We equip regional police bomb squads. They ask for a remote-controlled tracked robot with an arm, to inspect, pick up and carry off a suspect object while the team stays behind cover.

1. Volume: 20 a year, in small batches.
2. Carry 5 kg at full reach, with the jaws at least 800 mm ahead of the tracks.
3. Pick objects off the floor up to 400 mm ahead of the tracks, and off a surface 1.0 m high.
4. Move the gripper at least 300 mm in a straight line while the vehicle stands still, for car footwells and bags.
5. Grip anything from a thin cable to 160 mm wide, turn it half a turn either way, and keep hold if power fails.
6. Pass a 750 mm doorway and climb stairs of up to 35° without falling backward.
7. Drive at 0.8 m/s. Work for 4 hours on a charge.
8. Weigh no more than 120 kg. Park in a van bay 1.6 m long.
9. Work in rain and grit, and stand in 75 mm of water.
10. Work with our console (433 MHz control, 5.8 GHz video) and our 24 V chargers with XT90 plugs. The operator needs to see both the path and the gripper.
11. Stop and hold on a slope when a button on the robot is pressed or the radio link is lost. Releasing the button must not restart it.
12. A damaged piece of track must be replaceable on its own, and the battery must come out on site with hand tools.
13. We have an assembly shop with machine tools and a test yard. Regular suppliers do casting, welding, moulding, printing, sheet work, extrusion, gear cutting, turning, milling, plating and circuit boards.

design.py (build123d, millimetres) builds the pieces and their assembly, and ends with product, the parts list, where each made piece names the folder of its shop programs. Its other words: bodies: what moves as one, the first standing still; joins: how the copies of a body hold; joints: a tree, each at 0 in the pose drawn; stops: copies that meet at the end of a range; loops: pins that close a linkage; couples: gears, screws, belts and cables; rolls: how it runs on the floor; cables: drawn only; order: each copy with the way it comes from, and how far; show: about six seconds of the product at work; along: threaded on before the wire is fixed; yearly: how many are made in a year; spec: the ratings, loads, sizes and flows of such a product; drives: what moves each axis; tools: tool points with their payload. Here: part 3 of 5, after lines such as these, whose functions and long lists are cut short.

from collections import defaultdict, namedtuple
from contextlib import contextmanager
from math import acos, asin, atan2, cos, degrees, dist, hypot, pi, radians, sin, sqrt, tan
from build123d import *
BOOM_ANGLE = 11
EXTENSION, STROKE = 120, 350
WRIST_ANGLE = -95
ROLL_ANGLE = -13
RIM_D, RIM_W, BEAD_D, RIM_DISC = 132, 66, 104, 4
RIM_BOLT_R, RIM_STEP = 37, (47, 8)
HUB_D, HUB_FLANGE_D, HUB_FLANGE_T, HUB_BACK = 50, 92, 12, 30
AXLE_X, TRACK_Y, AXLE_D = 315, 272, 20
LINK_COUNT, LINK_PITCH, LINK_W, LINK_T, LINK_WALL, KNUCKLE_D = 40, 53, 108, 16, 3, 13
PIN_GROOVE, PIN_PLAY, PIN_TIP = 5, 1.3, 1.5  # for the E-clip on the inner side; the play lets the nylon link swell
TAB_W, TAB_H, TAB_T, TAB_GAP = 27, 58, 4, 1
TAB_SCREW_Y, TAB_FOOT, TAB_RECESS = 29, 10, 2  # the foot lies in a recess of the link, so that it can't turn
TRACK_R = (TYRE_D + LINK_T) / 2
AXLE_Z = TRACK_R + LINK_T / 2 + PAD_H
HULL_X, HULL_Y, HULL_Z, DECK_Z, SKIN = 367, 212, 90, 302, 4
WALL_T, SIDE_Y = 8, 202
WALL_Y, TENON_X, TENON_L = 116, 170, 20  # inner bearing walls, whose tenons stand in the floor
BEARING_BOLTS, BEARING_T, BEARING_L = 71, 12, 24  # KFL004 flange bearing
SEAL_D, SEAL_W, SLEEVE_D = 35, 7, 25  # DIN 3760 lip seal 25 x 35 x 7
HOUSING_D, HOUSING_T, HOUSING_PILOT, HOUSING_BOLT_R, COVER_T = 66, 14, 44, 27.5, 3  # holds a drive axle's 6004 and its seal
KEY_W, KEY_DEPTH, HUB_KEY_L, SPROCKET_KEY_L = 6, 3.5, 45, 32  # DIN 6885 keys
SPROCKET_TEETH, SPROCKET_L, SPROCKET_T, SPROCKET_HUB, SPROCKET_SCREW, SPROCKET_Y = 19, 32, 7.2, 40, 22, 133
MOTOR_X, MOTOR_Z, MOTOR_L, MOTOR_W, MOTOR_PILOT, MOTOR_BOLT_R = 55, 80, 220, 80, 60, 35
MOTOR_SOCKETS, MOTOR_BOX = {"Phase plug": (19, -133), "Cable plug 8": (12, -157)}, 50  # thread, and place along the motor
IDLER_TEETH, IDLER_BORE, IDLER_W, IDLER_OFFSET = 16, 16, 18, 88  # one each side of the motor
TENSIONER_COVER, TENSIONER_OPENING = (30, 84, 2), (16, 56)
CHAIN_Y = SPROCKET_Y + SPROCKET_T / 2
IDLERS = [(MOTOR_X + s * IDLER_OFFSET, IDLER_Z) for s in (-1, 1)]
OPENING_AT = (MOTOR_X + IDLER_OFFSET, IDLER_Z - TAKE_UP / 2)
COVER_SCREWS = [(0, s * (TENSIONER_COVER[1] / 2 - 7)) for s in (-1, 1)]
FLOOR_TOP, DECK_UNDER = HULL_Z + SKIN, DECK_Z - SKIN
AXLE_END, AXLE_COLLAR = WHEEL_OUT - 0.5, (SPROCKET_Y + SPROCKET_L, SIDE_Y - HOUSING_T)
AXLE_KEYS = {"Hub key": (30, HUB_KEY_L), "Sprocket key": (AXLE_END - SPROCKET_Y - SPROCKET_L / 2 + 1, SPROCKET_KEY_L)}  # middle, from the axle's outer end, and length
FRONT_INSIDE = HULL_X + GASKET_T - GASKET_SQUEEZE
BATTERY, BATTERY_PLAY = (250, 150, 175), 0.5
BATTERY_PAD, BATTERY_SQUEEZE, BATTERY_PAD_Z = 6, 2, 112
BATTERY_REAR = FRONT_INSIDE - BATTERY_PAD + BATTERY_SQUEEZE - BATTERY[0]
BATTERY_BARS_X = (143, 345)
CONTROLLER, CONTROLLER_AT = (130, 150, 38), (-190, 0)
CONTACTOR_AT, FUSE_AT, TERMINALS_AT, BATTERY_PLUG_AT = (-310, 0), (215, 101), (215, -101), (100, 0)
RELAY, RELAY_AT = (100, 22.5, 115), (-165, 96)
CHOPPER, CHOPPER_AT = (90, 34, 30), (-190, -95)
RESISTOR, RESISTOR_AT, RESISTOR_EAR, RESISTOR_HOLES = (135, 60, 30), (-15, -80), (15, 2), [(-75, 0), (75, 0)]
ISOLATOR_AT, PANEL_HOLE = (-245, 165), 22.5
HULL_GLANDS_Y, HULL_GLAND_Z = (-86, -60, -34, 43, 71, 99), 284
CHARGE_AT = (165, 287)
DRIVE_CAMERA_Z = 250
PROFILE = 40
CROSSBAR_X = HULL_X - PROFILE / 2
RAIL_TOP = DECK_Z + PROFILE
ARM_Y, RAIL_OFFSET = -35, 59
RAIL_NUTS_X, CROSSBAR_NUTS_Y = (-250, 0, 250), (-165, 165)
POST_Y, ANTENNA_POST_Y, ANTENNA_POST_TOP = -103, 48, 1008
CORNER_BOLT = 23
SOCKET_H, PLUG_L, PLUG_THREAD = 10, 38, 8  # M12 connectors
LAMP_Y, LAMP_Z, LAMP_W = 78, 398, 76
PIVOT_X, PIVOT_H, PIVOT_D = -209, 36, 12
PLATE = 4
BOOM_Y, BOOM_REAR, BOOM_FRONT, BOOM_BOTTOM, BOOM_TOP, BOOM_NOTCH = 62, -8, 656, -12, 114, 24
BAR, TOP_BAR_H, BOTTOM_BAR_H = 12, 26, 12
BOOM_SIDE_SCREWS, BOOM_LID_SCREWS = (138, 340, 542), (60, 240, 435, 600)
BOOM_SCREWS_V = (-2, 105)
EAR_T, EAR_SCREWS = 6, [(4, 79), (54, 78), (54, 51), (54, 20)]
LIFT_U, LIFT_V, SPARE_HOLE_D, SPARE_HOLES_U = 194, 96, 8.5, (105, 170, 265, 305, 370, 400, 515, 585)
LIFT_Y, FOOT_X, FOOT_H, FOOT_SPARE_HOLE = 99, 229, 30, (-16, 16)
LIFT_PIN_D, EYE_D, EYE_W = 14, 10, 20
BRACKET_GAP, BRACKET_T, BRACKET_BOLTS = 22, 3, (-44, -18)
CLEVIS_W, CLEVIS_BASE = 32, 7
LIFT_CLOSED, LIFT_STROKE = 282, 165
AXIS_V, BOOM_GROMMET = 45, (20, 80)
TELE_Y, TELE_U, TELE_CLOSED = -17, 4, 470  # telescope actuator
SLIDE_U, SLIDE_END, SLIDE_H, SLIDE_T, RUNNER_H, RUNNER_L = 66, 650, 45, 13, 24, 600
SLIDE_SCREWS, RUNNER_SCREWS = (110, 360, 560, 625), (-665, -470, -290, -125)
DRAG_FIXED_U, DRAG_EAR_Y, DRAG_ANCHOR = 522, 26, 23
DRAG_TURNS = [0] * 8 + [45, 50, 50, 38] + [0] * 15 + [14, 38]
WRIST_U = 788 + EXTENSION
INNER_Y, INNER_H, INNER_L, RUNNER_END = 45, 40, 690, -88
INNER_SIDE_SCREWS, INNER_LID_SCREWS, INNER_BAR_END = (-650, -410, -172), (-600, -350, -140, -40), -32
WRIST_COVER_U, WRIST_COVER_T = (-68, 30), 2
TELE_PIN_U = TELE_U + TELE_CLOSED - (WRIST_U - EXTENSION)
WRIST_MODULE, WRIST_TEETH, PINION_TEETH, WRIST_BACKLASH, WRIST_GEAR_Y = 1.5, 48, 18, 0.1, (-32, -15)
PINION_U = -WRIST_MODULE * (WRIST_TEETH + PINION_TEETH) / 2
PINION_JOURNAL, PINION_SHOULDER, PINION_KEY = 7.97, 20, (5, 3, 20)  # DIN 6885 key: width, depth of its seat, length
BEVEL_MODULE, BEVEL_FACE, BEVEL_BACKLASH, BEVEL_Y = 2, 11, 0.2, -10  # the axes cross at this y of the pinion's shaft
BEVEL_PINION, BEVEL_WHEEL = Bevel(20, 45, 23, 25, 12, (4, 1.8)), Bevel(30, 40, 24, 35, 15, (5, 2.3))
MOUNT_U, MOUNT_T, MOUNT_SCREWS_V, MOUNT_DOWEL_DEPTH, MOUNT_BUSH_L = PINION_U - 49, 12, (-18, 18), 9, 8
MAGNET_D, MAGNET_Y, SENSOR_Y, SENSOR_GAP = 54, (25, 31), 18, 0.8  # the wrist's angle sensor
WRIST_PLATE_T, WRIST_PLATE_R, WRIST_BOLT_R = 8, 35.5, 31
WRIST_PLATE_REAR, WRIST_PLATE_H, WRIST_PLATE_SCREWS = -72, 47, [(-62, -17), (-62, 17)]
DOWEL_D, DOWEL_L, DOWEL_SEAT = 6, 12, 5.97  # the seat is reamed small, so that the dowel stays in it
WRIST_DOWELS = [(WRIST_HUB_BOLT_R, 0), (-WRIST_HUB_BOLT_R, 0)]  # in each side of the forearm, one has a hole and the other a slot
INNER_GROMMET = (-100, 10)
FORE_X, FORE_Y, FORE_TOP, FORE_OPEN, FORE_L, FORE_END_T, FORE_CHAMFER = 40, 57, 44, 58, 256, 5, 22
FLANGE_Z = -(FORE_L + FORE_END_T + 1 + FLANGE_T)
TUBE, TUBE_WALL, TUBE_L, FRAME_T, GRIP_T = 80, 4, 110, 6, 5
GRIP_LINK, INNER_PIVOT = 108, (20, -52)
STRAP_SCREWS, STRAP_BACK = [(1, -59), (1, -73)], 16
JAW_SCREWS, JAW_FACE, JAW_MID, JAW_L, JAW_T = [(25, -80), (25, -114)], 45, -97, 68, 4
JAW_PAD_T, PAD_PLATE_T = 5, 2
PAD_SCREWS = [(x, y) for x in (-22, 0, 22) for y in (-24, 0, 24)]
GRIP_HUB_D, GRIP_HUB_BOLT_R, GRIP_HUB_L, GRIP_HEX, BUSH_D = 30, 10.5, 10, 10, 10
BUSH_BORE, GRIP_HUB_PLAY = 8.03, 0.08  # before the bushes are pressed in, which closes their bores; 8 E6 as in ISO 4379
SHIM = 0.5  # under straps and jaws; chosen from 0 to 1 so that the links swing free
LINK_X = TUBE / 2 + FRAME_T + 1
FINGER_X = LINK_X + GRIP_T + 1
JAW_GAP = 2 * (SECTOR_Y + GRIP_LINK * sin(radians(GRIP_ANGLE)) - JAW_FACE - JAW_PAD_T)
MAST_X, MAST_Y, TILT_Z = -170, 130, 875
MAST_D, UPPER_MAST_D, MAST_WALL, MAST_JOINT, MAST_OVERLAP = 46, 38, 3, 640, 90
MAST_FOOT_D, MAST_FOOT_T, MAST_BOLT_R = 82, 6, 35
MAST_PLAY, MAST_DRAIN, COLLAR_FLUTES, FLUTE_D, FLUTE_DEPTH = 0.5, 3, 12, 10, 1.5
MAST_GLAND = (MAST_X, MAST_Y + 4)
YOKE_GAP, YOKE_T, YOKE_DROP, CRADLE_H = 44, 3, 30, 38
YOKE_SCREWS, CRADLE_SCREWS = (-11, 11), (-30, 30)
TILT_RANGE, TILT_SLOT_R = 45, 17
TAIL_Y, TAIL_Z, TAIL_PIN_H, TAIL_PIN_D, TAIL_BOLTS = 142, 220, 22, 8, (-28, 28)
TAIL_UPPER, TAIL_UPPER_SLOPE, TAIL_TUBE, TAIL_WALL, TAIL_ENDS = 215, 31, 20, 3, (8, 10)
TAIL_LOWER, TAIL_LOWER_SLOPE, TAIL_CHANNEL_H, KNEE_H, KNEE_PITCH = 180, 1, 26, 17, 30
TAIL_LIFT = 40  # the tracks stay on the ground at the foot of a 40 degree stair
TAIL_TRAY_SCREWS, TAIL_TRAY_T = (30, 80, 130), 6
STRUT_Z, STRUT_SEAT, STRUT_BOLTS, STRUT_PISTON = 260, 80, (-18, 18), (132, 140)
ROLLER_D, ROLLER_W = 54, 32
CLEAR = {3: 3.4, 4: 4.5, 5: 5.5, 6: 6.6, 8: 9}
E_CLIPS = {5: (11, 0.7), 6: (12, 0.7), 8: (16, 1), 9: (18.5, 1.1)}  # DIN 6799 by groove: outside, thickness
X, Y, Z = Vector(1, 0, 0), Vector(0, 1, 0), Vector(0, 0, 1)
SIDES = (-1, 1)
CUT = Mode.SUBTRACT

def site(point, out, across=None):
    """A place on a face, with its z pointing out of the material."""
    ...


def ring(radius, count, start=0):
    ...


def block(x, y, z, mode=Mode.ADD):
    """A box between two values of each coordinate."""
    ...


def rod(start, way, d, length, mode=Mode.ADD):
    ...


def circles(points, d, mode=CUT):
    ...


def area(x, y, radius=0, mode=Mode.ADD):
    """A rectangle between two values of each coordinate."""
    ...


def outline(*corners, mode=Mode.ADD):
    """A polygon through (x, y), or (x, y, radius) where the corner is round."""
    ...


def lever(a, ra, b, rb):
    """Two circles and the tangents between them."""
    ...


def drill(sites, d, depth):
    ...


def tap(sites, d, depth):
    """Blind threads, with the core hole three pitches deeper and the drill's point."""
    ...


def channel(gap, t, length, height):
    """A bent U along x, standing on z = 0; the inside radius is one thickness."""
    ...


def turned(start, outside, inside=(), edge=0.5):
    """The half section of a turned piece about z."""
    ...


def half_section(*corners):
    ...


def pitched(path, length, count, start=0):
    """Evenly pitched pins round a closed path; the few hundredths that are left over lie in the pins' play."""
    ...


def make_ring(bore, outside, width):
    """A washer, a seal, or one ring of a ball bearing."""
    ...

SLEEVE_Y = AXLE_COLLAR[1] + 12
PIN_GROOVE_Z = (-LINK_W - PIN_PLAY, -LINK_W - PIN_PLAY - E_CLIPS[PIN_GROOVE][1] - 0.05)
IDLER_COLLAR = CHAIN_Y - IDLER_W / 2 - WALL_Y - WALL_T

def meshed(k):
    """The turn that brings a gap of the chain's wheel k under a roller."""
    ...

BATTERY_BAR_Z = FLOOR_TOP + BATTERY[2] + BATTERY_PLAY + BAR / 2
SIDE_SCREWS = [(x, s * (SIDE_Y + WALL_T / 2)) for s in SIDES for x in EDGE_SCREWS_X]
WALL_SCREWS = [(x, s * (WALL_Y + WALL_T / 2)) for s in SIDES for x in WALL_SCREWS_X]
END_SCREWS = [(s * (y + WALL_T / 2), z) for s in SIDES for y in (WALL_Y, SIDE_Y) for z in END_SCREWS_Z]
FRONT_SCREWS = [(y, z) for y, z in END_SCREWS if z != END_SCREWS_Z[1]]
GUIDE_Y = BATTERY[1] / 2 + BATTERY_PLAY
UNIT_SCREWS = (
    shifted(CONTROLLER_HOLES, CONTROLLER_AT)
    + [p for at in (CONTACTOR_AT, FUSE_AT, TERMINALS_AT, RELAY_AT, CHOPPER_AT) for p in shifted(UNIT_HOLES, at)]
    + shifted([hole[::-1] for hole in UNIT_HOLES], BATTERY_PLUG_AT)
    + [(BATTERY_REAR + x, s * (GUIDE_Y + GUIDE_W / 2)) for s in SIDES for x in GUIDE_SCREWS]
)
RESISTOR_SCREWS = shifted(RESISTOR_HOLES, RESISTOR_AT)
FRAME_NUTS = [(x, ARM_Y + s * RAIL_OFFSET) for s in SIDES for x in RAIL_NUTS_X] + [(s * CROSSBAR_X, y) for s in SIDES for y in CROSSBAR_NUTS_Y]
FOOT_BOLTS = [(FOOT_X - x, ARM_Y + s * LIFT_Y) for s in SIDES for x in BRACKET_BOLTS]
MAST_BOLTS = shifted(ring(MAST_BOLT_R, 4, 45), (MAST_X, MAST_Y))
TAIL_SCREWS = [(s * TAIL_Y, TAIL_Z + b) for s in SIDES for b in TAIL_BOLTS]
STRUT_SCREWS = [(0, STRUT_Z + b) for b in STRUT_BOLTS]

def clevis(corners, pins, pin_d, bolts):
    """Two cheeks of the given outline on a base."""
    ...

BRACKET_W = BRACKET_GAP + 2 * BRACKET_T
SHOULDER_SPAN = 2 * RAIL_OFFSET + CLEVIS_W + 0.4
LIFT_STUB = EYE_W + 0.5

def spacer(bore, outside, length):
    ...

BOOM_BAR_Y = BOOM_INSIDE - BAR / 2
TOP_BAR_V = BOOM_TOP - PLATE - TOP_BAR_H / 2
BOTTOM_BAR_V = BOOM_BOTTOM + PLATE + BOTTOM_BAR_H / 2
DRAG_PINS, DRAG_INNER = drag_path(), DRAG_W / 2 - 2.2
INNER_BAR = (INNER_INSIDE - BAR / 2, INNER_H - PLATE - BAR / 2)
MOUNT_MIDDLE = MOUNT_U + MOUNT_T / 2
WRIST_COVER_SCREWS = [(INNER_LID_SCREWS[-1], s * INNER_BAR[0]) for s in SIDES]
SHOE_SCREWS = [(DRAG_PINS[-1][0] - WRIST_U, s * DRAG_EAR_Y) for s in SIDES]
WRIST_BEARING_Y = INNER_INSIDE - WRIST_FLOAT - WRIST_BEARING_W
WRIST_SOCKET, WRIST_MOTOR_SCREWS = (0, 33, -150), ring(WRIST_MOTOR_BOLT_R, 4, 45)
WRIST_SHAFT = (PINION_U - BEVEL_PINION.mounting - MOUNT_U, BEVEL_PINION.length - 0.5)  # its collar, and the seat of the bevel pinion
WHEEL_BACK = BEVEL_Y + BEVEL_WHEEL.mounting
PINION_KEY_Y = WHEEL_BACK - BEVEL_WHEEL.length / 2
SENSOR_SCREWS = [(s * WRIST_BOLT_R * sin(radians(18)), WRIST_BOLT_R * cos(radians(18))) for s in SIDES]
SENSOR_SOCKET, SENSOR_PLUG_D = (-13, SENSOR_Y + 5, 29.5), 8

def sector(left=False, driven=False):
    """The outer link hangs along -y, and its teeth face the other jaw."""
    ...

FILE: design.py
def make_left_sector():
    return sector(left=True)


def make_parallel_link():
    with BuildPart() as link:
        with BuildSketch():
            with Locations((0, -GRIP_LINK / 2)):
                SlotCenterToCenter(GRIP_LINK, 18, rotation=90)
            Circle(BUSH_D / 2, mode=CUT)
            circles([(0, -GRIP_LINK)], 6)
        extrude(amount=GRIP_T / 2, both=True)
    return link.part


def make_finger():
    with BuildPart() as finger:
        with BuildSketch():
            lever((0, 0), 12, INNER_PIVOT, 14)
            outline((8, -59), (33, -47), (40, -66, 10), (40, -139, 2), (32, -139, 2), (13, -118, 10), (13, -72, 10))
            circles([(0, 0), INNER_PIVOT], BUSH_D)
            circles(JAW_SCREWS, CLEAR[4])
        extrude(amount=GRIP_T / 2, both=True)
    return finger.part


def make_pivot_bush():
    with BuildPart() as bush:
        revolve(turned(-0.9, [(14, 0.9), (BUSH_D + 0.03, GRIP_T)], [(BUSH_BORE, GRIP_T + 0.9)], 0.2), Axis.Z)
    return bush.part


def make_strap():
    middle = sum(b for _, b in STRAP_SCREWS) / 2
    with BuildPart() as strap:
        add(channel(2 * (LINK_X - SHIM - JAW_T), JAW_T, (-12, 12), STRAP_BACK + 9))
        drill([site((b - middle, LINK_X, STRAP_BACK + a), Y) for a, b in STRAP_SCREWS], 4, 2 * LINK_X)
    return strap.part


def make_jaw():
    with BuildPart() as jaw:
        add(channel(2 * (FINGER_X - SHIM - JAW_T), JAW_T, (-JAW_L / 2, JAW_L / 2), 28))
        drill([site((b - JAW_MID, FINGER_X, JAW_FACE - a), Y) for a, b in JAW_SCREWS], 4, 2 * FINGER_X)
        drill([Pos(x, y, JAW_T) for x, y in PAD_SCREWS], 3, JAW_T)
    return jaw.part


def pad_layer(t, holes):
    with BuildPart() as layer:
        with BuildSketch():
            RectangleRounded(JAW_L - 2, 2 * (FINGER_X - SHIM - 2 * JAW_T), 4)
            circles(PAD_SCREWS, holes)
        extrude(amount=-t)
    return layer.part


def make_pad_plate():
    return pad_layer(PAD_PLATE_T, CLEAR[3])


def make_jaw_pad():
    """The screws' heads lie in its holes."""
    return pad_layer(JAW_PAD_T - PAD_PLATE_T, 6.5)


def make_bottle():
    r = JAW_GAP / 2 + 0.3  # it squeezes the pads
    with BuildPart() as bottle:
        revolve(half_section((0, 0), (r, 0, 8), (r, 122, 30), (15, 150, 8), (15, 158), (18, 158), (18, 178, 2), (0, 178)), Axis.Z)
    return bottle.part


# ================================================================ Mast and camera
MAST_TOP = TILT_Z - YOKE_DROP - 3


def make_mast_foot():
    with BuildPart() as foot:
        revolve(turned(0, [(MAST_FOOT_D, MAST_FOOT_T), (MAST_D + 10, 34)], [(MAST_D - 2 * MAST_WALL, MAST_FOOT_T), (MAST_D + MAST_PLAY, 34)]), Axis.Z)
        drill([site((-MAST_FOOT_D / 2, 0, MAST_FOOT_T / 2), -X)], MAST_DRAIN, MAST_FOOT_D / 2)  # rain leaves on to the deck
        drill([Pos(x, y, MAST_FOOT_T) for x, y in ring(MAST_BOLT_R, 4, 45)], CLEAR[5], MAST_FOOT_T)
        drill([site(way * (MAST_D / 2 + 5) + Z * 26, way) for way in (X, Y)], 5, 7)
    return foot.part


def make_lower_mast():
    return make_ring(MAST_D - 2 * MAST_WALL, MAST_D, MAST_JOINT - DECK_Z - MAST_FOOT_T)


def make_upper_mast():
    length = MAST_TOP - MAST_JOINT + MAST_OVERLAP
    with BuildPart() as tube:
        add(make_ring(UPPER_MAST_D - 2 * MAST_WALL, UPPER_MAST_D, length))
        drill([site((0, UPPER_MAST_D / 2, length - 10), Y)], CLEAR[5], UPPER_MAST_D)
    return tube.part


FLUTES = ring(MAST_D / 2 + 5 + FLUTE_D / 2 - FLUTE_DEPTH, COLLAR_FLUTES, 180 / COLLAR_FLUTES)


def make_mast_collar():
    with BuildPart() as collar:
        revolve(turned(-24, [(MAST_D + 10, 24), (UPPER_MAST_D + 16, 22)], [(MAST_D + MAST_PLAY, 24), (UPPER_MAST_D + MAST_PLAY, 22)]), Axis.Z)
        drill([Pos(x, y, 0) for x, y in FLUTES], FLUTE_D, 24)
        drill([site(way * (UPPER_MAST_D / 2 + 8) + Z * 8, way) for way in (X, -Y)], 5, 10)
        drill([site((0, MAST_D / 2 + 5, -12), Y), site((-MAST_D / 2 - 5, 0, -12), -X)], 5, 7)
    return collar.part


def make_mast_plug():
    inside = UPPER_MAST_D - 2 * MAST_WALL - 0.6
    with BuildPart() as plug:
        revolve(turned(-24, [(inside, 24), (UPPER_MAST_D, 3)], [(9, 27)]), Axis.Z)
        drill([site((0, inside / 2, -10), Y)], 5, inside)
        tap([Pos(x, 0, 3) for x in YOKE_SCREWS], 5, 11)
    return plug.part


def make_camera_yoke():
    with BuildPart() as yoke:
        add(channel(YOKE_GAP, YOKE_T, (-32, 32), YOKE_DROP + 20))
        with BuildSketch(Plane.XZ):
            outline((-32, 0), (32, 0), (32, 16, 2), (13, YOKE_DROP + 20, 16), (-13, YOKE_DROP + 20, 16), (-32, 16, 2))
            circles([(0, YOKE_DROP)], 8.5)
        extrude(amount=YOKE_GAP, both=True, mode=Mode.INTERSECT)
        drill([Pos(x, 0, YOKE_T) for x in YOKE_SCREWS], CLEAR[5], YOKE_T)
        drill([Pos(0, 0, YOKE_T)], 9, YOKE_T)
        drill([site((0, -YOKE_GAP / 2 - YOKE_T, YOKE_DROP - TILT_SLOT_R), -Y)], 4.3, YOKE_T)
    return yoke.part


def make_camera_cradle():
    """Its back z = 0 carries the housing, and its half-round cheeks grip the yoke."""
    with BuildPart() as cradle:
        add(channel(YOKE_GAP + 2 * YOKE_T, YOKE_T, (-45, 45), CRADLE_H + 23))
        with BuildSketch(Plane.XZ):
            outline((-45, 0), (45, 0), (45, CRADLE_H + 23, 45), (-45, CRADLE_H + 23, 45))
            circles([(0, CRADLE_H)], 8.5)
        extrude(amount=YOKE_GAP, both=True, mode=Mode.INTERSECT)
        drill([Pos(x, 0, YOKE_T) for x in CRADLE_SCREWS], CLEAR[5], YOKE_T)
        with BuildSketch(Plane.XZ):  # the slot for the lock screw ends the tilt
            SlotArc(Edge.make_circle(TILT_SLOT_R, Plane((0, CRADLE_H)), 90 - TILT_RANGE, 90 + TILT_RANGE), 4.3)
        extrude(amount=-YOKE_GAP, mode=CUT)
    return cradle.part


def make_tilt_spacer():
    return spacer(8.5, 14, YOKE_GAP)


def tray_section(inset=0):
    """The housing's lower half, with its underside at z = 0."""
    outline((-46 + inset, inset, 18 - inset), (46 - inset, inset, 18 - inset), (60 - inset, 44), (-60 + inset, 44))


def hood_section(x, half, height):
    with BuildSketch(Plane.YZ.offset(x)) as section:
        outline((-half, 44), (half, 44), (half - 3, 44 + 0.72 * height, 0.5 * height), (0, 44 + 1.06 * height, 1.6 * half), (3 - half, 44 + 0.72 * height, 0.5 * height))
    return section.sketch


def make_camera_housing():
    """The tray with its front frame, hinge beads and sloping back."""
    with BuildPart() as tray:
        with BuildSketch(Plane.YZ.offset(-85)):
            tray_section()
        extrude(amount=183)
        for s in SIDES:
            rod((-40, s * 59, 40), X, 8, 138)
        with BuildSketch(Plane.XZ):
            outline((-86, -1), (-58, -1), (-86, 45))
        extrude(amount=70, both=True, mode=CUT)
        with BuildSketch(Plane.YZ.offset(-54)):
            tray_section(3)
        extrude(amount=146, mode=CUT)
        extrude(hood_section(92, 56, 51), 6)
        with BuildSketch(Plane.YZ.offset(98)):
            area((-38, 38), (22, 80), 10)
        extrude(amount=-7, mode=CUT)
        block((-40, 70), (-14, 14), (0, 12))
        rod((-54, 0, 20), -X, 24, 26)
        drill([site((-80, 0, 20), -X)], 16, 26)
        drill([site((x, 0, 0), -Z) for x in CRADLE_SCREWS], 5, 9)
        drill([site((98, s * 24, 11), X) for s in SIDES], 4, 2)
    return tray.part


def make_camera_hood():
    rear = [(-98, 40, 22), (-88, 53, 39), (-70, 60, 51), (-45, 61, 56)]
    with BuildPart() as hood:
        loft([hood_section(*row) for row in rear])
        extrude(hood_section(*rear[-1]), 192)
        loft([hood_section(x + 3 * (k == 0), half - 3, height - 3) for k, (x, half, height) in enumerate(rear)], mode=CUT)
        extrude(hood_section(rear[-1][0], 58, 53), 193, mode=CUT)
        with BuildSketch(Plane.XZ):
            outline((99, 43), (99, 53), (122, 53, 4), (150, 108), (160, 108), (160, 43))
        extrude(amount=70, both=True, mode=CUT)
    return hood.part


def make_camera_window():
    with BuildPart() as window:
        with BuildSketch(Plane.YZ.offset(93)):
            area((-38, 38), (22, 80), 10)
        extrude(amount=3)
    return window.part


def make_zoom_camera():
    with BuildPart() as camera:
        block((-30, 60), (-25, 25), (12, 74))
        chamfer(camera.edges().filter_by(Axis.X), 4)
        rod((60, 0, 50), X, 44, 28)
        drill([site((88, 0, 50), X)], 34, 3)
    return camera.part


# ================================================================ Tail
TAIL = Pos(-HULL_X - SKIN - TAIL_PIN_H, 0, TAIL_Z)
KNEE = TAIL * Rot(0, -TAIL_UPPER_SLOPE, 0) * Pos(-TAIL_UPPER, 0, 0) * Rot(0, TAIL_UPPER_SLOPE, 0)
TRAY = Rot(0, -TAIL_LOWER_SLOPE, 0) * Pos(0, 0, -KNEE_H) * Rot(0, 0, 180)
KNEE_SCREWS = [(-r * cos(radians(TAIL_UPPER_SLOPE - TAIL_LOWER_SLOPE)), KNEE_H + r * sin(radians(TAIL_UPPER_SLOPE - TAIL_LOWER_SLOPE))) for r in (0, KNEE_PITCH)]
STRUT_TOP = Vector(TAIL.position.X, 0, STRUT_Z)
STRUT_FEET = [(TAIL * Rot(0, lift, 0) * TAIL.inverse() * KNEE * TRAY * Pos(STRUT_SEAT, 0, TAIL_PIN_H)).position for lift in (0, TAIL_LIFT)]
STRUT_L, STRUT_SHUT = ((foot - STRUT_TOP).length for foot in STRUT_FEET)


def make_upper_tail_arm():
    """Square tube along z from the knee; its upper end turns on two bushes."""
    with BuildPart() as arm:
        with BuildSketch(Plane.XY.offset(-TAIL_ENDS[0])):
            RectangleRounded(TAIL_TUBE, TAIL_TUBE, 1.5)
            Rectangle(TAIL_TUBE - 2 * TAIL_WALL, TAIL_TUBE - 2 * TAIL_WALL, mode=CUT)
        extrude(amount=TAIL_UPPER + sum(TAIL_ENDS))
        drill([site((0, TAIL_TUBE / 2, z), Y) for z in (0, KNEE_PITCH)], CLEAR[6], TAIL_TUBE)
        drill([site((0, TAIL_TUBE / 2, TAIL_UPPER), Y)], BUSH_D, TAIL_TUBE)
    return arm.part

def make_lower_tail_arm():
    """One channel from the knee along x to the rollers' axle; its cheeks reach up the upper arm, and two screws clamp them to it over shims."""
    rear, lug = TAIL_LOWER + 12, TAIL_CHANNEL_H - KNEE_H
    with BuildPart() as arm:
        add(channel(BRACKET_GAP, BRACKET_T, (-KNEE_PITCH - lug, rear), KNEE_H + KNEE_PITCH))
        with BuildSketch(Plane.XZ):
            area((-12, rear), (0, TAIL_CHANNEL_H))
            lever(KNEE_SCREWS[0], lug, KNEE_SCREWS[1], lug)
            circles(KNEE_SCREWS, CLEAR[6])
            circles([(TAIL_LOWER, KNEE_H)], TAIL_PIN_D)
        extrude(amount=BRACKET_W, both=True, mode=Mode.INTERSECT)
        drill([Pos(x, 0, BRACKET_T) for x in TAIL_TRAY_SCREWS], CLEAR[5], BRACKET_T)
    return arm.part


def make_roller_spacer():
    return spacer(8.5, 14, BRACKET_GAP)


def make_tail_tray():
    """x runs from the knee toward the rollers."""
    half = TAIL_Y + BRACKET_W / 2
    with BuildPart() as tray:
        with BuildSketch():
            area((15, TAIL_LOWER - 32), (-half, half), 4)
            circles([(x, s * TAIL_Y) for x in TAIL_TRAY_SCREWS for s in SIDES], CLEAR[5])
            circles([(STRUT_SEAT + b, 0) for b in STRUT_BOLTS], CLEAR[6])
        extrude(amount=-TAIL_TRAY_T)
    return tray.part


def make_tail_bracket():
    """x is down and z rearward."""
    return clevis([(-36, 0), (36, 0), (36, TAIL_PIN_H + 12, 10), (-8, TAIL_PIN_H + 12, 10), (-36, 12, 2)], [(0, TAIL_PIN_H)], TAIL_PIN_D, TAIL_BOLTS)


def make_strut_bracket():
    with BuildPart() as bracket:
        add(channel(BRACKET_GAP, BRACKET_T, (-27, 27), TAIL_PIN_H + 10))
        with BuildSketch(Plane.XZ):
            outline((-27, 0), (27, 0), (27, 17, 2), (6, TAIL_PIN_H + 10, 8), (-6, TAIL_PIN_H + 10, 8), (-27, 17, 2))
            circles([(0, TAIL_PIN_H)], TAIL_PIN_D)
        extrude(amount=BRACKET_GAP, both=True, mode=Mode.INTERSECT)
        drill([Pos(x, 0, BRACKET_T) for x in STRUT_BOLTS], CLEAR[6], BRACKET_T)
    return bracket.part


def strut_eye():
    rod((0, -10.5, 0), Y, 15, 21)
    rod((0, -10.5, 0), Y, 8, 21, CUT)


def make_gas_strut():
    with BuildPart() as cylinder:
        rod((5, 0, 0), X, 9, 25)
        rod((26, 0, 0), X, 18, 130)
        rod((STRUT_PISTON[1], 0, 0), X, 8.05, 16, CUT)
        rod((STRUT_PISTON[1], 0, 0), -X, 15.05, STRUT_PISTON[1] - STRUT_PISTON[0] + STRUT_L - STRUT_SHUT, CUT)
        strut_eye()
    return cylinder.part


def make_gas_strut_rod():
    with BuildPart() as piston:
        rod((-5, 0, 0), -X, 8, STRUT_L - STRUT_PISTON[1])
        rod((STRUT_PISTON[1] - STRUT_L, 0, 0), -X, 15, STRUT_PISTON[1] - STRUT_PISTON[0])
        strut_eye()
    return piston.part


def make_roller():
    r = ROLLER_D / 2
    with BuildPart() as roller:
        revolve(half_section((17, -ROLLER_W / 2), (r, -ROLLER_W / 2, 7), (r, ROLLER_W / 2, 7), (17, ROLLER_W / 2)), Axis.Z)
    return roller.part


def make_roller_core():
    w = ROLLER_W / 2
    with BuildPart() as core:
        revolve(half_section((6.05, 1.5 - w), (11, 1.5 - w), (11, -w), (17, -w), (17, w), (11, w), (11, w - 1.5), (6.05, w - 1.5)), Axis.Z)
    return core.part


def make_roller_sleeve():
    with BuildPart() as sleeve:
        revolve(turned(-ROLLER_W / 2 - 1, [(14, 2.4), (12, ROLLER_W - 2.8), (14, 2.4)], [(8.1, ROLLER_W + 2)], 0.2), Axis.Z)
    return sleeve.part


# ================================================================ Where the copies go, in the order of assembly
# Screws in tapped holes, and the joints of the hull's plates, take a film of threadlocker or flange sealant that is left undrawn
at, bodies, joins = defaultdict(list), defaultdict(list, frame=[]), []
joints, couples, loops, drives, wheels = [], [], [], [], []
lists, frames = [[]], [(Pos(), "frame")]
SCREW_NAMES = {"ISO7380": "Button screw", "ISO4762": "Cap screw", "ISO10642": "Countersunk screw", "ISO4026": "Set screw"}
screw_sizes = {}


def point(place, local=(0, 0, 0)):
    return [round(v, 4) for v in (place * Pos(local)).position]


def heading(place, local):
    return [round(v, 6) for v in (place * Pos(local)).position - place.position]


@contextmanager
def on(frame, body=None):
    """Places and directions count from this frame, and copies belong to this body."""
    frames.append((frames[-1][0] * frame, body or frames[-1][1]))
    yield frames[-1][0]
    frames.pop()


def copy(piece, place=Pos(), body=None):
    at[piece].append(frames[-1][0] * place)
    name = f"{piece}-{len(at[piece])}"
    bodies[body or frames[-1][1]].append(name)
    return name


def step(copies, way=None, travel=0, **more):
    lists[-1].append({"put": list(copies), **({"from": heading(frames[-1][0], way), "travel": travel} if way is not None else {}), **more})
    return copies[0] if len(copies) == 1 else copies


def fit(piece, places=Pos(), way=None, travel=0, **more):
    return step([copy(piece, place) for place in (places if isinstance(places, list) else [places])], way, travel, **more)


def push(piece, places, travel, way=Z):
    """Copies that each come in along an axis of their own."""
    ways, names = defaultdict(list), [copy(piece, place) for place in places]
    for place, name in zip(places, names):
        ways[tuple(heading(place, way))].append(name)
    for direction, some in ways.items():
        step(some, Vector(direction), travel)
    return names


def screws(kind, d, length, places, black=False, clear=2):
    name = f"{SCREW_NAMES[kind]} M{d}x{length}" + " black" * black
    screw_sizes[name] = (kind, d, length, black)
    return push(name, places, length + clear)


def button(d, length, places):
    return screws("ISO7380", d, length, places)


def bolted(d, length, places, grip, kind="ISO7380"):
    """Through plates that are too thin to tap, with a lock nut behind them."""
    names = screws(kind, d, length, places)
    push(f"Lock nut M{d}", [place * site((0, 0, -grip), -Z) for place in places], length - grip + 2)
    return names


def sunk(d, length, places, black=True):
    return screws("ISO10642", d, length, places, black)


def e_clip(groove, *places):
    """Pushed in from the side, below the given faces."""
    return push(f"E clip {groove}", [place * Pos(0, 0, -E_CLIPS[groove][1] - 0.025) for place in places], 2 * groove, -X)


def pinned(piece, groove, place, span):
    push(piece, [place], span + 6)
    e_clip(groove, place * Pos(0, 0, -span))


@contextmanager
def group(name, way, travel):
    lists.append([])
    yield
    steps = lists.pop()
    lists[-1].append({"group": name, "steps": steps})
    step(["@" + name], way, travel)


def joint(name, parent, body, place, axis, limits=None, kind="hinge", **more):
    place = frames[-1][0] * place
    joints.append({"name": name, "type": kind, "on": parent, "moves": body, "at": point(place), "axis": heading(place, axis), **({"range": limits} if limits else {}), **more})


def ball_bearing(size, place, way, travel, inner_body, outer_body):
    rings = [copy(f"Bearing {size} inner", place, inner_body), copy(f"Bearing {size} outer", place, outer_body)]
    return step(rings, way, travel)


def sprocket(place, way, travel):
    name = fit("Sprocket", place, way, travel)
    screws("ISO4026", 6, 8, [place * site((0, AXLE_D / 2 + 7.98, SPROCKET_SCREW), Y)])
    return name


def key(piece):
    """Into its seat of the axle whose outer end is the origin."""
    fit(piece, Pos(AXLE_D / 2 - KEY_DEPTH, 0, -AXLE_KEYS[piece][0]), X, 10)


def plug(piece, start, way):
    """Into the socket that stands at start."""
    push(piece, [site(Vector(start) + way * PLUG_THREAD, way)], PLUG_THREAD + 2)


# ---------------------------------------------------------------- Hull and drive; each side is the other turned half round
HALVES = {"right": Pos(0, 0, AXLE_Z), "left": Pos(0, 0, AXLE_Z) * Rot(0, 0, 180)}
outward = lambda x, y, z=0: site((x, -y, z), -Y, X)
wheel_body = lambda side, end: f"{side} {('rear', 'middle', 'front')[1 + (end if side == 'right' else -end)]} wheel"
AXLE_TURNS = {-1: meshed(0), 0: Pos(), 1: meshed(4)}
drivers, chained = {}, defaultdict(list)

fit("Floor", Pos(0, 0, HULL_Z))
for unit, place in (("Drive controller", CONTROLLER_AT), ("Contactor", CONTACTOR_AT), ("Safety relay", RELAY_AT), ("Brake chopper", CHOPPER_AT), ("Brake resistor", RESISTOR_AT),
                    ("Main fuse", FUSE_AT), ("Terminal block", TERMINALS_AT), ("Battery plug", BATTERY_PLUG_AT)):
    fit(unit, Pos(*place, FLOOR_TOP), Z, 20)
fit("Battery guide", [Pos(BATTERY_REAR, s * GUIDE_Y, FLOOR_TOP + WALL_T / 2) * Rot(90 - 90 * s, 0, 0) for s in SIDES], Z, 20)
sunk(4, 12, [site((x, y, HULL_Z), -Z) for x, y in UNIT_SCREWS + RESISTOR_SCREWS])
fit("Lock nut M4", [Pos(x, y, FLOOR_TOP + RESISTOR_EAR[1]) for x, y in RESISTOR_SCREWS], Z, 10)
for side, half in HALVES.items():
    axis = Z if side == "left" else -Z
    with on(half), group(f"{side} bearing wall", Z, 220):
        fit("Bearing wall", Pos(0, -WALL_Y - WALL_T / 2, 0))
        face = outward(MOTOR_X, WALL_Y, MOTOR_Z)
        motor = step([copy("Drive motor", face), copy("Drive motor shaft", face * meshed(2), f"{side} motor")], Y, 60)
        button(6, 16, [face * Pos(x, y, WALL_T) for x, y in ring(MOTOR_BOLT_R, 4, 45)])
        with on(face):
            for piece, (_, z) in MOTOR_SOCKETS.items():
                plug(piece, (0, -MOTOR_BOX, z), -Y)
        with on(Pos(), f"{side} motor"):
            drivers[side] = sprocket(outward(MOTOR_X, SPROCKET_Y, MOTOR_Z) * meshed(2), -Y, 50)
        joint(f"{side} drive", "frame", f"{side} motor", face, axis)
        drives.append({"joint": f"{side} drive", "by": motor, "rated": 60, "peak": 80, "speed": 400, "brake": True})
        for k, (x, z) in enumerate(IDLERS):
            body, middle = f"{side} idler {k + 1}", Pos(0, 0, IDLER_COLLAR + IDLER_W / 2)
            with on(outward(x, WALL_Y + WALL_T, z)):
                fit("Slot nut", Pos(0, 0, -WALL_T), -Z, 10)
                fit("Chain tensioner", Pos(), Z, 10)
                idler = step([copy("Idler sprocket", middle * meshed(1 + 2 * k), body), copy("Idler ring", middle)], Z, 25)[0]
                fit("Heavy washer M10", Pos(0, 0, IDLER_COLLAR + IDLER_W), Z, 5)
                screws("ISO4762", 10, 40, [Pos(0, 0, IDLER_COLLAR + IDLER_W + 4)])
                joint(body, "frame", body, middle, axis)
            chained[side].append((body, idler, {"crossed": True}))
sunk(4, 12, [site((x, y, HULL_Z), -Z) for x, y in WALL_SCREWS])
fit("Battery bar", [Pos(x, 0, BATTERY_BAR_Z) for x in BATTERY_BARS_X], Z, 30)
button(5, 16, [site((x, s * (WALL_Y + WALL_T), BATTERY_BAR_Z), s * Y) for s in SIDES for x in BATTERY_BARS_X])

for side, half in HALVES.items():
    with on(half):
        with group(f"{side} side", -Y, 110):
            fit("Side plate", Pos(0, -SIDE_Y - WALL_T / 2, 0))
            for end in SIDES:
                body, seat = wheel_body(side, end), outward(end * AXLE_X, SIDE_Y)
                with group(f"{body} axle", Y, 110):
                    with on(outward(end * AXLE_X, AXLE_END) * AXLE_TURNS[end], body):
                        axle = fit("Drive axle")
                        inner, _ = ball_bearing(6004, Pos(0, 0, AXLE_COLLAR[1] - AXLE_END), Z, 120, body, "frame")
                    with on(seat):
                        with group(f"{body} housing", Z, 120):
                            housing = fit("Axle housing")
                            joins += [[inner, axle, "press"], [fit("Lip seal", Pos(0, 0, WALL_T - SEAL_W), Z, 10), housing, "press"]]
                        fit("Bearing cover", Pos(0, 0, -HOUSING_T - COVER_T), -Z, 100)
                        button(5, 10, [site((x, y, -HOUSING_T - COVER_T), -Z) for x, y in ring(HOUSING_BOLT_R, 3, 30)])
                    with on(outward(end * AXLE_X, AXLE_END) * AXLE_TURNS[end], body):
                        key("Sprocket key")
                        chained[side].append((body, sprocket(Pos(0, 0, SPROCKET_Y - AXLE_END), -Z, 80), {}))
                sunk(5, 16, [seat * Pos(x, y, WALL_T) for x, y in ring(HOUSING_BOLT_R, 3, 90)])
            fit("Idler axle", outward(0, SIDE_Y + WALL_T), -Y, 10)
            fit("End washer", site((0, -SIDE_Y, 0), Y), Y, 5)
            screws("ISO4762", 8, 20, [site((0, 3 - SIDE_Y, 0), Y)])
sunk(4, 12, [site((x, y, HULL_Z), -Z) for x, y in SIDE_SCREWS])

for side, half in HALVES.items():
    with on(half):
        for end in SIDES:  # the inner bearing goes on last, and finds its place on the axle
            with on(site((end * AXLE_X, -WALL_Y, 0), Y, X)):
                step([copy("Flange bearing"), copy("Flange bearing ring", Pos(), wheel_body(side, end))], Z, 30)
                screws("ISO4762", 8, 20, [Pos(s * BEARING_BOLTS / 2, 0, BEARING_T) for s in SIDES], clear=BEARING_L)
                with on(Pos(), wheel_body(side, end)):
                    screws("ISO4026", 5, 5, [site((0, -AXLE_D / 2 - 4.98, BEARING_L - 4), -Y)])
        chain = fit("Drive chain", outward(0, CHAIN_Y), in_place="wound")  # laid round its sprockets and shut with a joining link
        couples += [{"follows": body, "drive": f"{side} drive", "between": [wheel, drivers[side]], "belt": chain, **more} for body, wheel, more in chained[side]]
        with on(outward(OPENING_AT[0], SIDE_Y + WALL_T, OPENING_AT[1])):
            fit("Tensioner cover", Pos(), Z, 5)
            screws("ISO7380", 4, 8, [Pos(x, y, TENSIONER_COVER[2]) for x, y in COVER_SCREWS], black=True)

HULL_END = HULL_X + SKIN
with group("rear", -X, 30):
    fit("Rear plate", Pos(-HULL_END, 0, HULL_Z))
    push("Cable gland", [site((-HULL_END, y, HULL_GLAND_Z), -X) for y in HULL_GLANDS_Y], 10)
    fit("Charge socket", site((-HULL_END, *CHARGE_AT), -X, Y), -X, 15)
    button(3, 8, [site((-HULL_END - 3, CHARGE_AT[0] + s * 17, CHARGE_AT[1]), -X) for s in SIDES])
    fit("Tail bracket", [site((-HULL_END, s * TAIL_Y, TAIL_Z), -X, -Z) for s in SIDES], -X, 10)
    fit("Strut bracket", site((-HULL_END, 0, STRUT_Z), -X, Z), -X, 10)
    for seats, base, length in ((TAIL_SCREWS, CLEVIS_BASE, 20), (STRUT_SCREWS, BRACKET_T, 14)):
        bolted(6, length, [site((-HULL_END - base, y, z), -X) for y, z in seats], base + SKIN)
sunk(4, 12, [site((-HULL_END, y, z), -X) for y, z in END_SCREWS])

# ---------------------------------------------------------------- Deck
RAIL_L, PROFILE_Z = 2 * (HULL_X - PROFILE), DECK_Z + PROFILE / 2
SHOULDER_BOLTS = [(PIVOT_X + x, ARM_Y + s * RAIL_OFFSET) for s in SIDES for x in BRACKET_BOLTS]
CORNERS = [Pos(-CROSSBAR_X, y - PROFILE / 2, RAIL_TOP) * Rot(0, 0, -90) for y in (POST_Y, ANTENNA_POST_Y)]
with group("deck", Z, 60):
    fit("Deck", Pos(0, 0, DECK_UNDER))
    fit("Cable gland", Pos(*MAST_GLAND, DECK_Z), Z, 10)
    for s in SIDES:
        y = ARM_Y + s * RAIL_OFFSET
        with group(f"rail {s + 2}", Z, 10):
            fit("Rail", site((-RAIL_L / 2, y, PROFILE_Z), X, Y))
            fit("T nut M6", [site((x, y, DECK_Z), -Z, X) for x in RAIL_NUTS_X] + [Pos(PIVOT_X + x, y, RAIL_TOP) for x in BRACKET_BOLTS], -X, RAIL_L)
    for s in SIDES:
        with group(f"crossbar {s + 2}", Z, 50):
            fit("Crossbar", site((s * CROSSBAR_X, -HULL_Y, PROFILE_Z), Y, X))
            nuts = [site((s * CROSSBAR_X, y, DECK_Z), -Z, Y) for y in CROSSBAR_NUTS_Y]
            if s > 0:
                nuts += [site((CROSSBAR_X, LAMP_Y, RAIL_TOP), Z, Y)]
            else:
                nuts += [site((-HULL_X, y, PROFILE_Z), -X, Y) for y in CROSSBAR_NUTS_Y] + [corner * Pos(CORNER_BOLT, 0, 0) for corner in CORNERS]
            fit("T nut M6", nuts, -Y, 2 * HULL_Y)
    button(6, 14, [site((x, y, DECK_UNDER), -Z) for x, y in FRAME_NUTS])
    fit("Shoulder bracket", [Pos(PIVOT_X, ARM_Y + s * RAIL_OFFSET, RAIL_TOP) for s in SIDES], Z, 10)
    button(6, 16, [Pos(x, y, RAIL_TOP + CLEVIS_BASE) for x, y in SHOULDER_BOLTS])
    fit("Actuator bracket", [Pos(FOOT_X, ARM_Y + s * LIFT_Y, DECK_Z) * Rot(0, 0, 180) for s in SIDES], Z, 50)
    bolted(6, 20, [Pos(x, y, DECK_Z + CLEVIS_BASE) for x, y in FOOT_BOLTS], CLEVIS_BASE + SKIN)
    fit("Isolator", Pos(*ISOLATOR_AT, DECK_Z), Z, 50)
    fit("Panel nut", site((*ISOLATOR_AT, DECK_UNDER), -Z), -Z, 50)
    fit("Mast foot", Pos(MAST_X, MAST_Y, DECK_Z), Z, 50)
    bolted(5, 16, [Pos(x, y, DECK_Z + MAST_FOOT_T) for x, y in MAST_BOLTS], MAST_FOOT_T + SKIN)
sunk(4, 12, [Pos(x, y, DECK_Z) for x, y in SIDE_SCREWS])

# ---------------------------------------------------------------- Battery: it slides in and out at the front, with the robot on its tracks
fit("Battery", Pos(BATTERY_REAR, 0, FLOOR_TOP), X, BATTERY[0] + 20)
with on(Pos(FRONT_INSIDE, 0, 0)):
    with group("front", X, 30):
        plate = fit("Front plate", Pos(SKIN, 0, HULL_Z))
        joins += [[fit("Front gasket", Pos(0, 0, HULL_Z), -X, 10), plate, "glue"], [fit("Battery pad", site((0, 0, BATTERY_PAD_Z), -X, Y), -X, 10), plate, "glue"]]
        fit("Driving camera", site((SKIN, 0, DRIVE_CAMERA_Z), X, Y), X, 10)
        button(3, 10, [site((0, s * 9, DRIVE_CAMERA_Z), -X) for s in SIDES])
        button(6, 6, [site((SKIN, 0, 130), X)])
    sunk(4, 12, [site((SKIN, y, z), X) for y, z in FRONT_SCREWS])


# ---------------------------------------------------------------- Wheels and tracks
def on_track(s):
    """(x, z) at a distance s along the line of the pins, from above the rear axle forward."""
    run, wrap = 2 * AXLE_X, pi * TRACK_R
    way, s = (1, -1)[int(s // (run + wrap)) % 2], s % (run + wrap)
    turn = max(s - run, 0) / TRACK_R
    return way * (min(s, run) - AXLE_X + TRACK_R * sin(turn)), way * TRACK_R * cos(turn)


for side, half in HALVES.items():
    with on(half):
        for end in (-1, 0, 1):
            body, centre = wheel_body(side, end), outward(end * AXLE_X, TRACK_Y) * AXLE_TURNS[end]
            with on(centre, body):
                if end:
                    fit("Axle sleeve", Pos(0, 0, SLEEVE_Y - TRACK_Y), Z, 110)
                    with on(Pos(0, 0, AXLE_END - TRACK_Y)):
                        key("Hub key")
                with group(body, Z, 70):
                    hub = fit("Drive hub" if end else "Idler hub")
                    if not end:
                        for z, way in ((-HUB_BACK, -Z), (RIM_W / 2 - 12, Z)):
                            joins += [[ball_bearing(6004, Pos(0, 0, z), way, 15, "frame", body)[1], hub, "press"]]
                            if z < 0:
                                step([copy("Hub spacer", Pos(0, 0, z + 12), "frame")], Z, 55)
                    rim, tyre = step([copy("Rim"), copy("Tyre")], Z, 80)
                    push("Wheel bolt", [Pos(x, y, RIM_DISC / 2) for x, y in ring(RIM_BOLT_R, 4, 45)], 18)
                with on(Pos(0, 0, RIM_W / 2), body if end else "frame"):
                    fit("Hub washer" if end else "End washer", Pos(), Z, 5)
                    screws("ISO4762", 8, 20, [Pos(0, 0, 3)])
                joint(body, "frame", body, Pos(), Z if side == "left" else -Z)
                wheels.append([body, tyre])
        # The links hinge on their pins and run round, pulled by the inflated tyres; they are counted with the frame
        pins, pin_places, links = pitched(on_track, 4 * AXLE_X + 2 * pi * TRACK_R, LINK_COUNT, 3), [], []
        for k, (a, b) in enumerate(zip(pins, pins[1:])):
            with on(Pos((a[0] + b[0]) / 2, -TRACK_Y, (a[1] + b[1]) / 2) * Rot(0, -degrees(atan2(b[1] - a[1], b[0] - a[0])), 0)) as link:
                if k % 2:
                    links.append(fit("Track link", Pos(), Z, 25))
                else:
                    with group(f"{side} guide link {k // 2 + 1}", Z, TAB_H + 15):
                        links.append(fit("Track link"))
                        feet = [site((0, s * TAB_SCREW_Y, TAB_RECESS - LINK_T / 2), -Z, -s * X) for s in SIDES]
                        push("Guide tab", feet, 5)
                        push("Tab screw", [foot * Pos(0, 0, TAB_T) for foot in feet], 18)
                pin_places.append(half.inverse() * link * site((LINK_PITCH / 2, -LINK_W / 2, 0), -Y))
        joins += [[pin, link, "press"] for pin, link in zip(push("Track pin", pin_places, LINK_W + 5), links)]
        e_clip(PIN_GROOVE, *[site(place.position - Y * PIN_GROOVE_Z[0], -Y, -Z) for place in pin_places])

# ---------------------------------------------------------------- Boom
BOOM = Pos(PIVOT_X, ARM_Y, RAIL_TOP + PIVOT_H) * Rot(0, -BOOM_ANGLE, 0)
WRIST = Pos(WRIST_U, 0, AXIS_V)
FORE = BOOM * WRIST * Rot(0, -90 - WRIST_ANGLE, 0)
GRIP = FORE * Pos(0, 0, FLANGE_Z) * Rot(0, 0, ROLL_ANGLE)
DRAG_BEND = range(4, 14)  # every link hinges; those that stay straight are counted with their boom
DRAG_LINKS = [Pos(u, 0, v) * Rot(0, sum(DRAG_TURNS[:k + 1]) - 180, 0) for k, (u, v) in enumerate(DRAG_PINS[:-1])]
DRAG_BODIES = [f"drag link {k}" if k in DRAG_BEND else "boom" if k < DRAG_BEND.start else "inner boom" for k in range(len(DRAG_LINKS))]
flipped = lambda s: Rot(0 if s < 0 else 180, 0, 0)  # a piece drawn for the right side, turned over for the left

with on(BOOM, "boom"), group("boom", Z, 90):
    with on(WRIST, "inner boom"):
        wrist_turn = -90 - WRIST_ANGLE
        pinion_turn = 180 / PINION_TEETH - wrist_turn * WRIST_TEETH / PINION_TEETH
        pinion, mount = site((PINION_U, 0, 0), Y, X) * Rot(0, 0, pinion_turn), site((MOUNT_U, BEVEL_Y, 0), X, -Z)
        motor_turn = Rot(0, 0, 90 + (pinion_turn + 180 / BEVEL_WHEEL.teeth) * BEVEL_WHEEL.teeth / BEVEL_PINION.teeth)  # a gap of one bevel gear faces a tooth of the other
        with on(mount):
            plate = fit("Wrist motor mount")
            pressed = push("Dowel", [site((0, s * (INNER_Y - DOWEL_L) - BEVEL_Y, MOUNT_T / 2), s * Y) for s in SIDES], 10)
            joins += [[piece, plate, "press"] for piece in [fit("Mount bush", Pos(0, 0, MOUNT_T - MOUNT_BUSH_L), Z, 10), *pressed]]
            wrist_motor = step([copy("Wrist motor"), copy("Wrist motor shaft", motor_turn, "wrist motor")], -Z, 30)
            button(5, 20, [Pos(x, y, MOUNT_T) for x, y in WRIST_MOTOR_SCREWS])
            plug("Cable plug 12", WRIST_SOCKET, Z)
            with on(motor_turn, "wrist motor"):
                bevel_pinion = fit("Bevel pinion", Pos(0, 0, PINION_U - MOUNT_U), Z, 25)
                with on(Pos(0, 0, WRIST_SHAFT[0] + BEVEL_PINION.length)):
                    fit("Wide washer M5", Pos(), Z, 5)
                    button(5, 12, [Pos(0, 0, 1.2)])
        with on(pinion, "wrist pinion"), group("wrist pinion", Z, 20):
            wrist_pinion = fit("Wrist pinion")
            fit("Pinion key", Pos(BEVEL_WHEEL.bore / 2 - PINION_KEY[1], 0, PINION_KEY_Y), X, 10)
            bevel_wheel = fit("Bevel wheel", site((0, 0, BEVEL_Y), -Z, X), Z, 35)
            fit("Wide washer M8", Pos(0, 0, WHEEL_BACK), Z, 10)
        with on(site((0, 0, 0), Y, X) * Rot(0, 0, wrist_turn), "forearm"), group("wrist gear", X, 30):
            wrist_gear = fit("Wrist gear")
            joins += [[fit("Ring magnet", Pos(0, 0, MAGNET_Y[0]), Z, 30), wrist_gear, "glue"]]
            for s in SIDES:
                inner, _ = ball_bearing(6808, site((0, 0, s * WRIST_BEARING_Y), s * Z), s * Z, 22, "forearm", "inner boom")
                dowels = push("Dowel", [site((x, y, s * (FORE_Y - DOWEL_L)), s * Z) for x, y in WRIST_DOWELS], 10)
                joins += [[piece, wrist_gear, "press"] for piece in [inner, *dowels]]
        for s in SIDES:
            with group(f"inner side {s + 2}", s * Y, 40), on(flipped(s) * Pos(0, -INNER_Y, 0)):
                fit("Inner side")
                plate = fit("Wrist bearing plate", site((0, PLATE, 0), Y, X), Y, 10)
                joins += [[fit("Pivot bush", site((PINION_U, PLATE + WRIST_PLATE_T, 0), -Y), Y, 10), plate, "press"]]
                sunk(4, 12, [site((u, 0, v), -Y) for u, v in ring(WRIST_BOLT_R, 3)])
                button(5, 12, [site((u, 0, v), -Y) for u, v in WRIST_PLATE_SCREWS])
                fit("Inner bar", [Pos(0, PLATE + BAR / 2, k * INNER_BAR[1]) for k in SIDES], Y, 15)
                button(5, 12, [site((u, 0, k * INNER_BAR[1]), -Y) for u in INNER_SIDE_SCREWS for k in SIDES])
                step([copy("Slide runner", Rot(180, 0, 0)), copy("Slide", Pos(-WRIST_U, -SLIDE_T, 0), "boom")], -Y, 10)
                button(4, 8, [site((u, PLATE, 0), Y) for u in RUNNER_SCREWS])
                if s < 0:
                    with on(Pos(0, INNER_Y, 0)), group("telescope actuator", Y, 90):
                        case = copy("Telescope actuator", Pos(TELE_U - WRIST_U, TELE_Y, 0) * Rot(-90, 0, 0), "boom")
                        telescope = step([case, copy("Telescope actuator rod", Pos(TELE_PIN_U, TELE_Y, 0))])
                        for pin, u, body in (("front", TELE_PIN_U, "inner boom"), ("rear", TELE_U - WRIST_U, "boom")):
                            with on(Pos(u, 0, 0), body):
                                fit(f"Telescope {pin} pin", site((0, 0, 0), Y), Y, 90)
                                for k in SIDES:
                                    e_clip(8, site((0, TELE_Y + k * (EYE_W / 2 + 0.2), 0), -k * Y, Z))
                else:
                    with on(Pos(0, INNER_Y, 0) * flipped(s)):
                        fit("Wrist sensor", Pos(), -Y, 10)
                        button(3, 20, [site((u, SENSOR_Y, v), -Y) for u, v in SENSOR_SCREWS])
                        plug("Sensor plug", SENSOR_SOCKET, -X)
            sunk(5, 12, [site((MOUNT_MIDDLE, s * INNER_Y, v), s * Y) for v in MOUNT_SCREWS_V])
            sunk(5, 10, [site((TELE_PIN_U, s * INNER_Y, 0), s * Y)])
        fit("Inner bottom", Pos(0, 0, -INNER_H), -Z, 10)
        with group("inner top", Z, 10):
            lid = fit("Inner top", Pos(0, 0, INNER_H - PLATE))
            joins += [[fit("Grommet", Pos(*INNER_GROMMET, INNER_H), Z, 10), lid, "snap"]]
        fit("Wrist cover", Pos(0, 0, INNER_H), Z, 10)
        button(5, 16, [Pos(u, y, INNER_H + WRIST_COVER_T) for u, y in WRIST_COVER_SCREWS])
        button(5, 12, [site((u, s * INNER_BAR[0], k * INNER_H), k * Z) for k in SIDES for u in INNER_LID_SCREWS[:-1 if k > 0 else None] for s in SIDES])
    for s in SIDES:
        with group(f"boom side {s + 2}", s * Y, 30):
            fit("Boom side", Pos(0, s * (BOOM_Y - PLATE / 2), 0))
            ear = fit("Boom ear", Pos(0, s * (BOOM_Y + EAR_T / 2), 0), s * Y, 10)
            bolted(5, 16, [site((u, s * (BOOM_Y + EAR_T), v), s * Y) for u, v in EAR_SCREWS], EAR_T + PLATE)
            joins += [[fit("Shoulder bush", site((0, s * (BOOM_Y + EAR_T), 0), s * Y), s * Y, 15), ear, "press"]]
            fit("Boom top bar", Pos(0, s * BOOM_BAR_Y, TOP_BAR_V), -s * Y, 10)
            fit("Boom bottom bar", Pos(0, s * BOOM_BAR_Y, BOTTOM_BAR_V), -s * Y, 10)
            button(5, 12, [site((u, s * BOOM_Y, v), s * Y) for u in BOOM_SIDE_SCREWS for v in BOOM_SCREWS_V])
        screws("ISO7380", 4, 8, [site((u, s * BOOM_Y, AXIS_V), s * Y) for u in SLIDE_SCREWS], black=True)
        button(5, 16, [site((TELE_U, s * (BOOM_Y + EAR_T), AXIS_V), s * Y)])
    fit("Boom bottom", Pos(0, 0, BOOM_BOTTOM), -Z, 10)
    fit("Boom top", Pos(0, 0, BOOM_TOP - PLATE), Z, 10)
    button(5, 12, [site((u, s * BOOM_BAR_Y, v), way) for v, way in ((BOOM_BOTTOM, -Z), (BOOM_TOP, Z)) for u in BOOM_LID_SCREWS for s in SIDES])
    with group("boom end", -X, 10):
        lid = fit("Boom end", Pos(BOOM_REAR, 0, 0))
        joins += [[fit("Grommet", site((BOOM_REAR - PLATE, *BOOM_GROMMET), -X), -X, 10), lid, "snap"]]
    screws("ISO7380", 5, 12, [site((BOOM_REAR - PLATE, s * BOOM_BAR_Y, TOP_BAR_V), -X) for s in SIDES], black=True)
    fit("Lift pin", site((LIFT_U, 0, LIFT_V), Y), -Y, 180)
    push("Lift spacer", [site((LIFT_U, s * BOOM_Y, LIFT_V), s * Y) for s in SIDES], 50)
    ends = [Pos(u, 0, v) for u, v in (DRAG_PINS[0], DRAG_PINS[-1])]
    chain = [copy("Drag chain anchor", ends[0]), copy("Drag chain shoe", ends[1], "inner boom")]
    for k, (place, body) in enumerate(zip(DRAG_LINKS, DRAG_BODIES)):
        chain.append(copy(f"Drag chain {('outer', 'inner')[k % 2]} link", place, body))
        if k in DRAG_BEND:
            joint(body, DRAG_BODIES[k - 1], body, place, Y, [-DRAG_TURNS[k], 60 - DRAG_TURNS[k]], limp=True)
    loops.append({"between": [DRAG_BODIES[DRAG_BEND[-1]], "inner boom"], "at": point(BOOM * DRAG_LINKS[DRAG_BEND.stop]), "axis": [0, 1, 0]})
    step(chain, Z, 20)
    button(4, 8, [Pos(DRAG_FIXED_U + DRAG_ANCHOR, s * DRAG_EAR_Y, BOOM_TOP + 3) for s in SIDES])
    with on(WRIST, "inner boom"):
        button(4, 10, [Pos(u, y, INNER_H + WRIST_COVER_T + 3) for u, y in SHOE_SCREWS])

with on(Pos(PIVOT_X, ARM_Y, RAIL_TOP + PIVOT_H)):
    fit("Shoulder pin", site((0, 0, 0), Y), -Y, SHOULDER_SPAN + 10)
    for s in SIDES:
        e_clip(9, site((0, s * SHOULDER_SPAN / 2, 0), -s * Y, -Z))
joint("shoulder", "frame", "boom", BOOM, -Y, [-BOOM_ANGLE, 45 - BOOM_ANGLE])
joint("telescope", "boom", "inner boom", BOOM * WRIST, X, [-EXTENSION, STROKE - EXTENSION], "slide")
joint("wrist pinion", "inner boom", "wrist pinion", BOOM * WRIST * pinion, -Z)
joint("wrist motor", "inner boom", "wrist motor", BOOM * WRIST * mount, -Z)
couples.append({"follows": "wrist pinion", "drive": "wrist pitch", "ratio": -WRIST_TEETH / PINION_TEETH, "between": [wrist_pinion, wrist_gear]})
couples.append({"follows": "wrist motor", "drive": "wrist pinion", "ratio": BEVEL_WHEEL.teeth / BEVEL_PINION.teeth, "between": [bevel_pinion, bevel_wheel]})

lifts = []
for side, s in (("right", -1), ("left", 1)):
    foot, eye = Vector(FOOT_X, ARM_Y + s * LIFT_Y, DECK_Z + FOOT_H), Vector(point(BOOM, (LIFT_U, s * LIFT_Y, LIFT_V)))
    place = site(foot, (eye - foot).cross(-Y), eye - foot)
    lifts.append([copy("Lift actuator", place, f"{side} lift"), copy("Lift actuator rod", place * Pos((eye - foot).length, 0, 0), f"{side} lift rod")])
    step(lifts[-1], path=[[0, 0, 0], [0, s * 25, 0]], turn={"at": list(eye), "axis": [0, 1, 0], "angle": -14})
    pinned("Actuator pin", 8, site(foot + Y * (s * CLEVIS_W / 2), s * Y, -Z), CLEVIS_W + 0.4)
    with on(site(eye + Y * (s * LIFT_STUB / 2), s * Y), "boom"):
        fit("Wide washer M5", Pos(), Z, 5)
        button(5, 10, [Pos(0, 0, 1.2)])
    joint(f"{side} lift foot", "frame", f"{side} lift", place, -Y, [-4, 2])
    joint(f"{side} lift stroke", f"{side} lift", f"{side} lift rod", place, X, [round(LIFT_CLOSED + k * LIFT_STROKE - (eye - foot).length, 1) for k in (0, 1)], "slide")
    loops.append({"between": [f"{side} lift rod", "boom"], "at": list(eye), "axis": [0, 1, 0]})
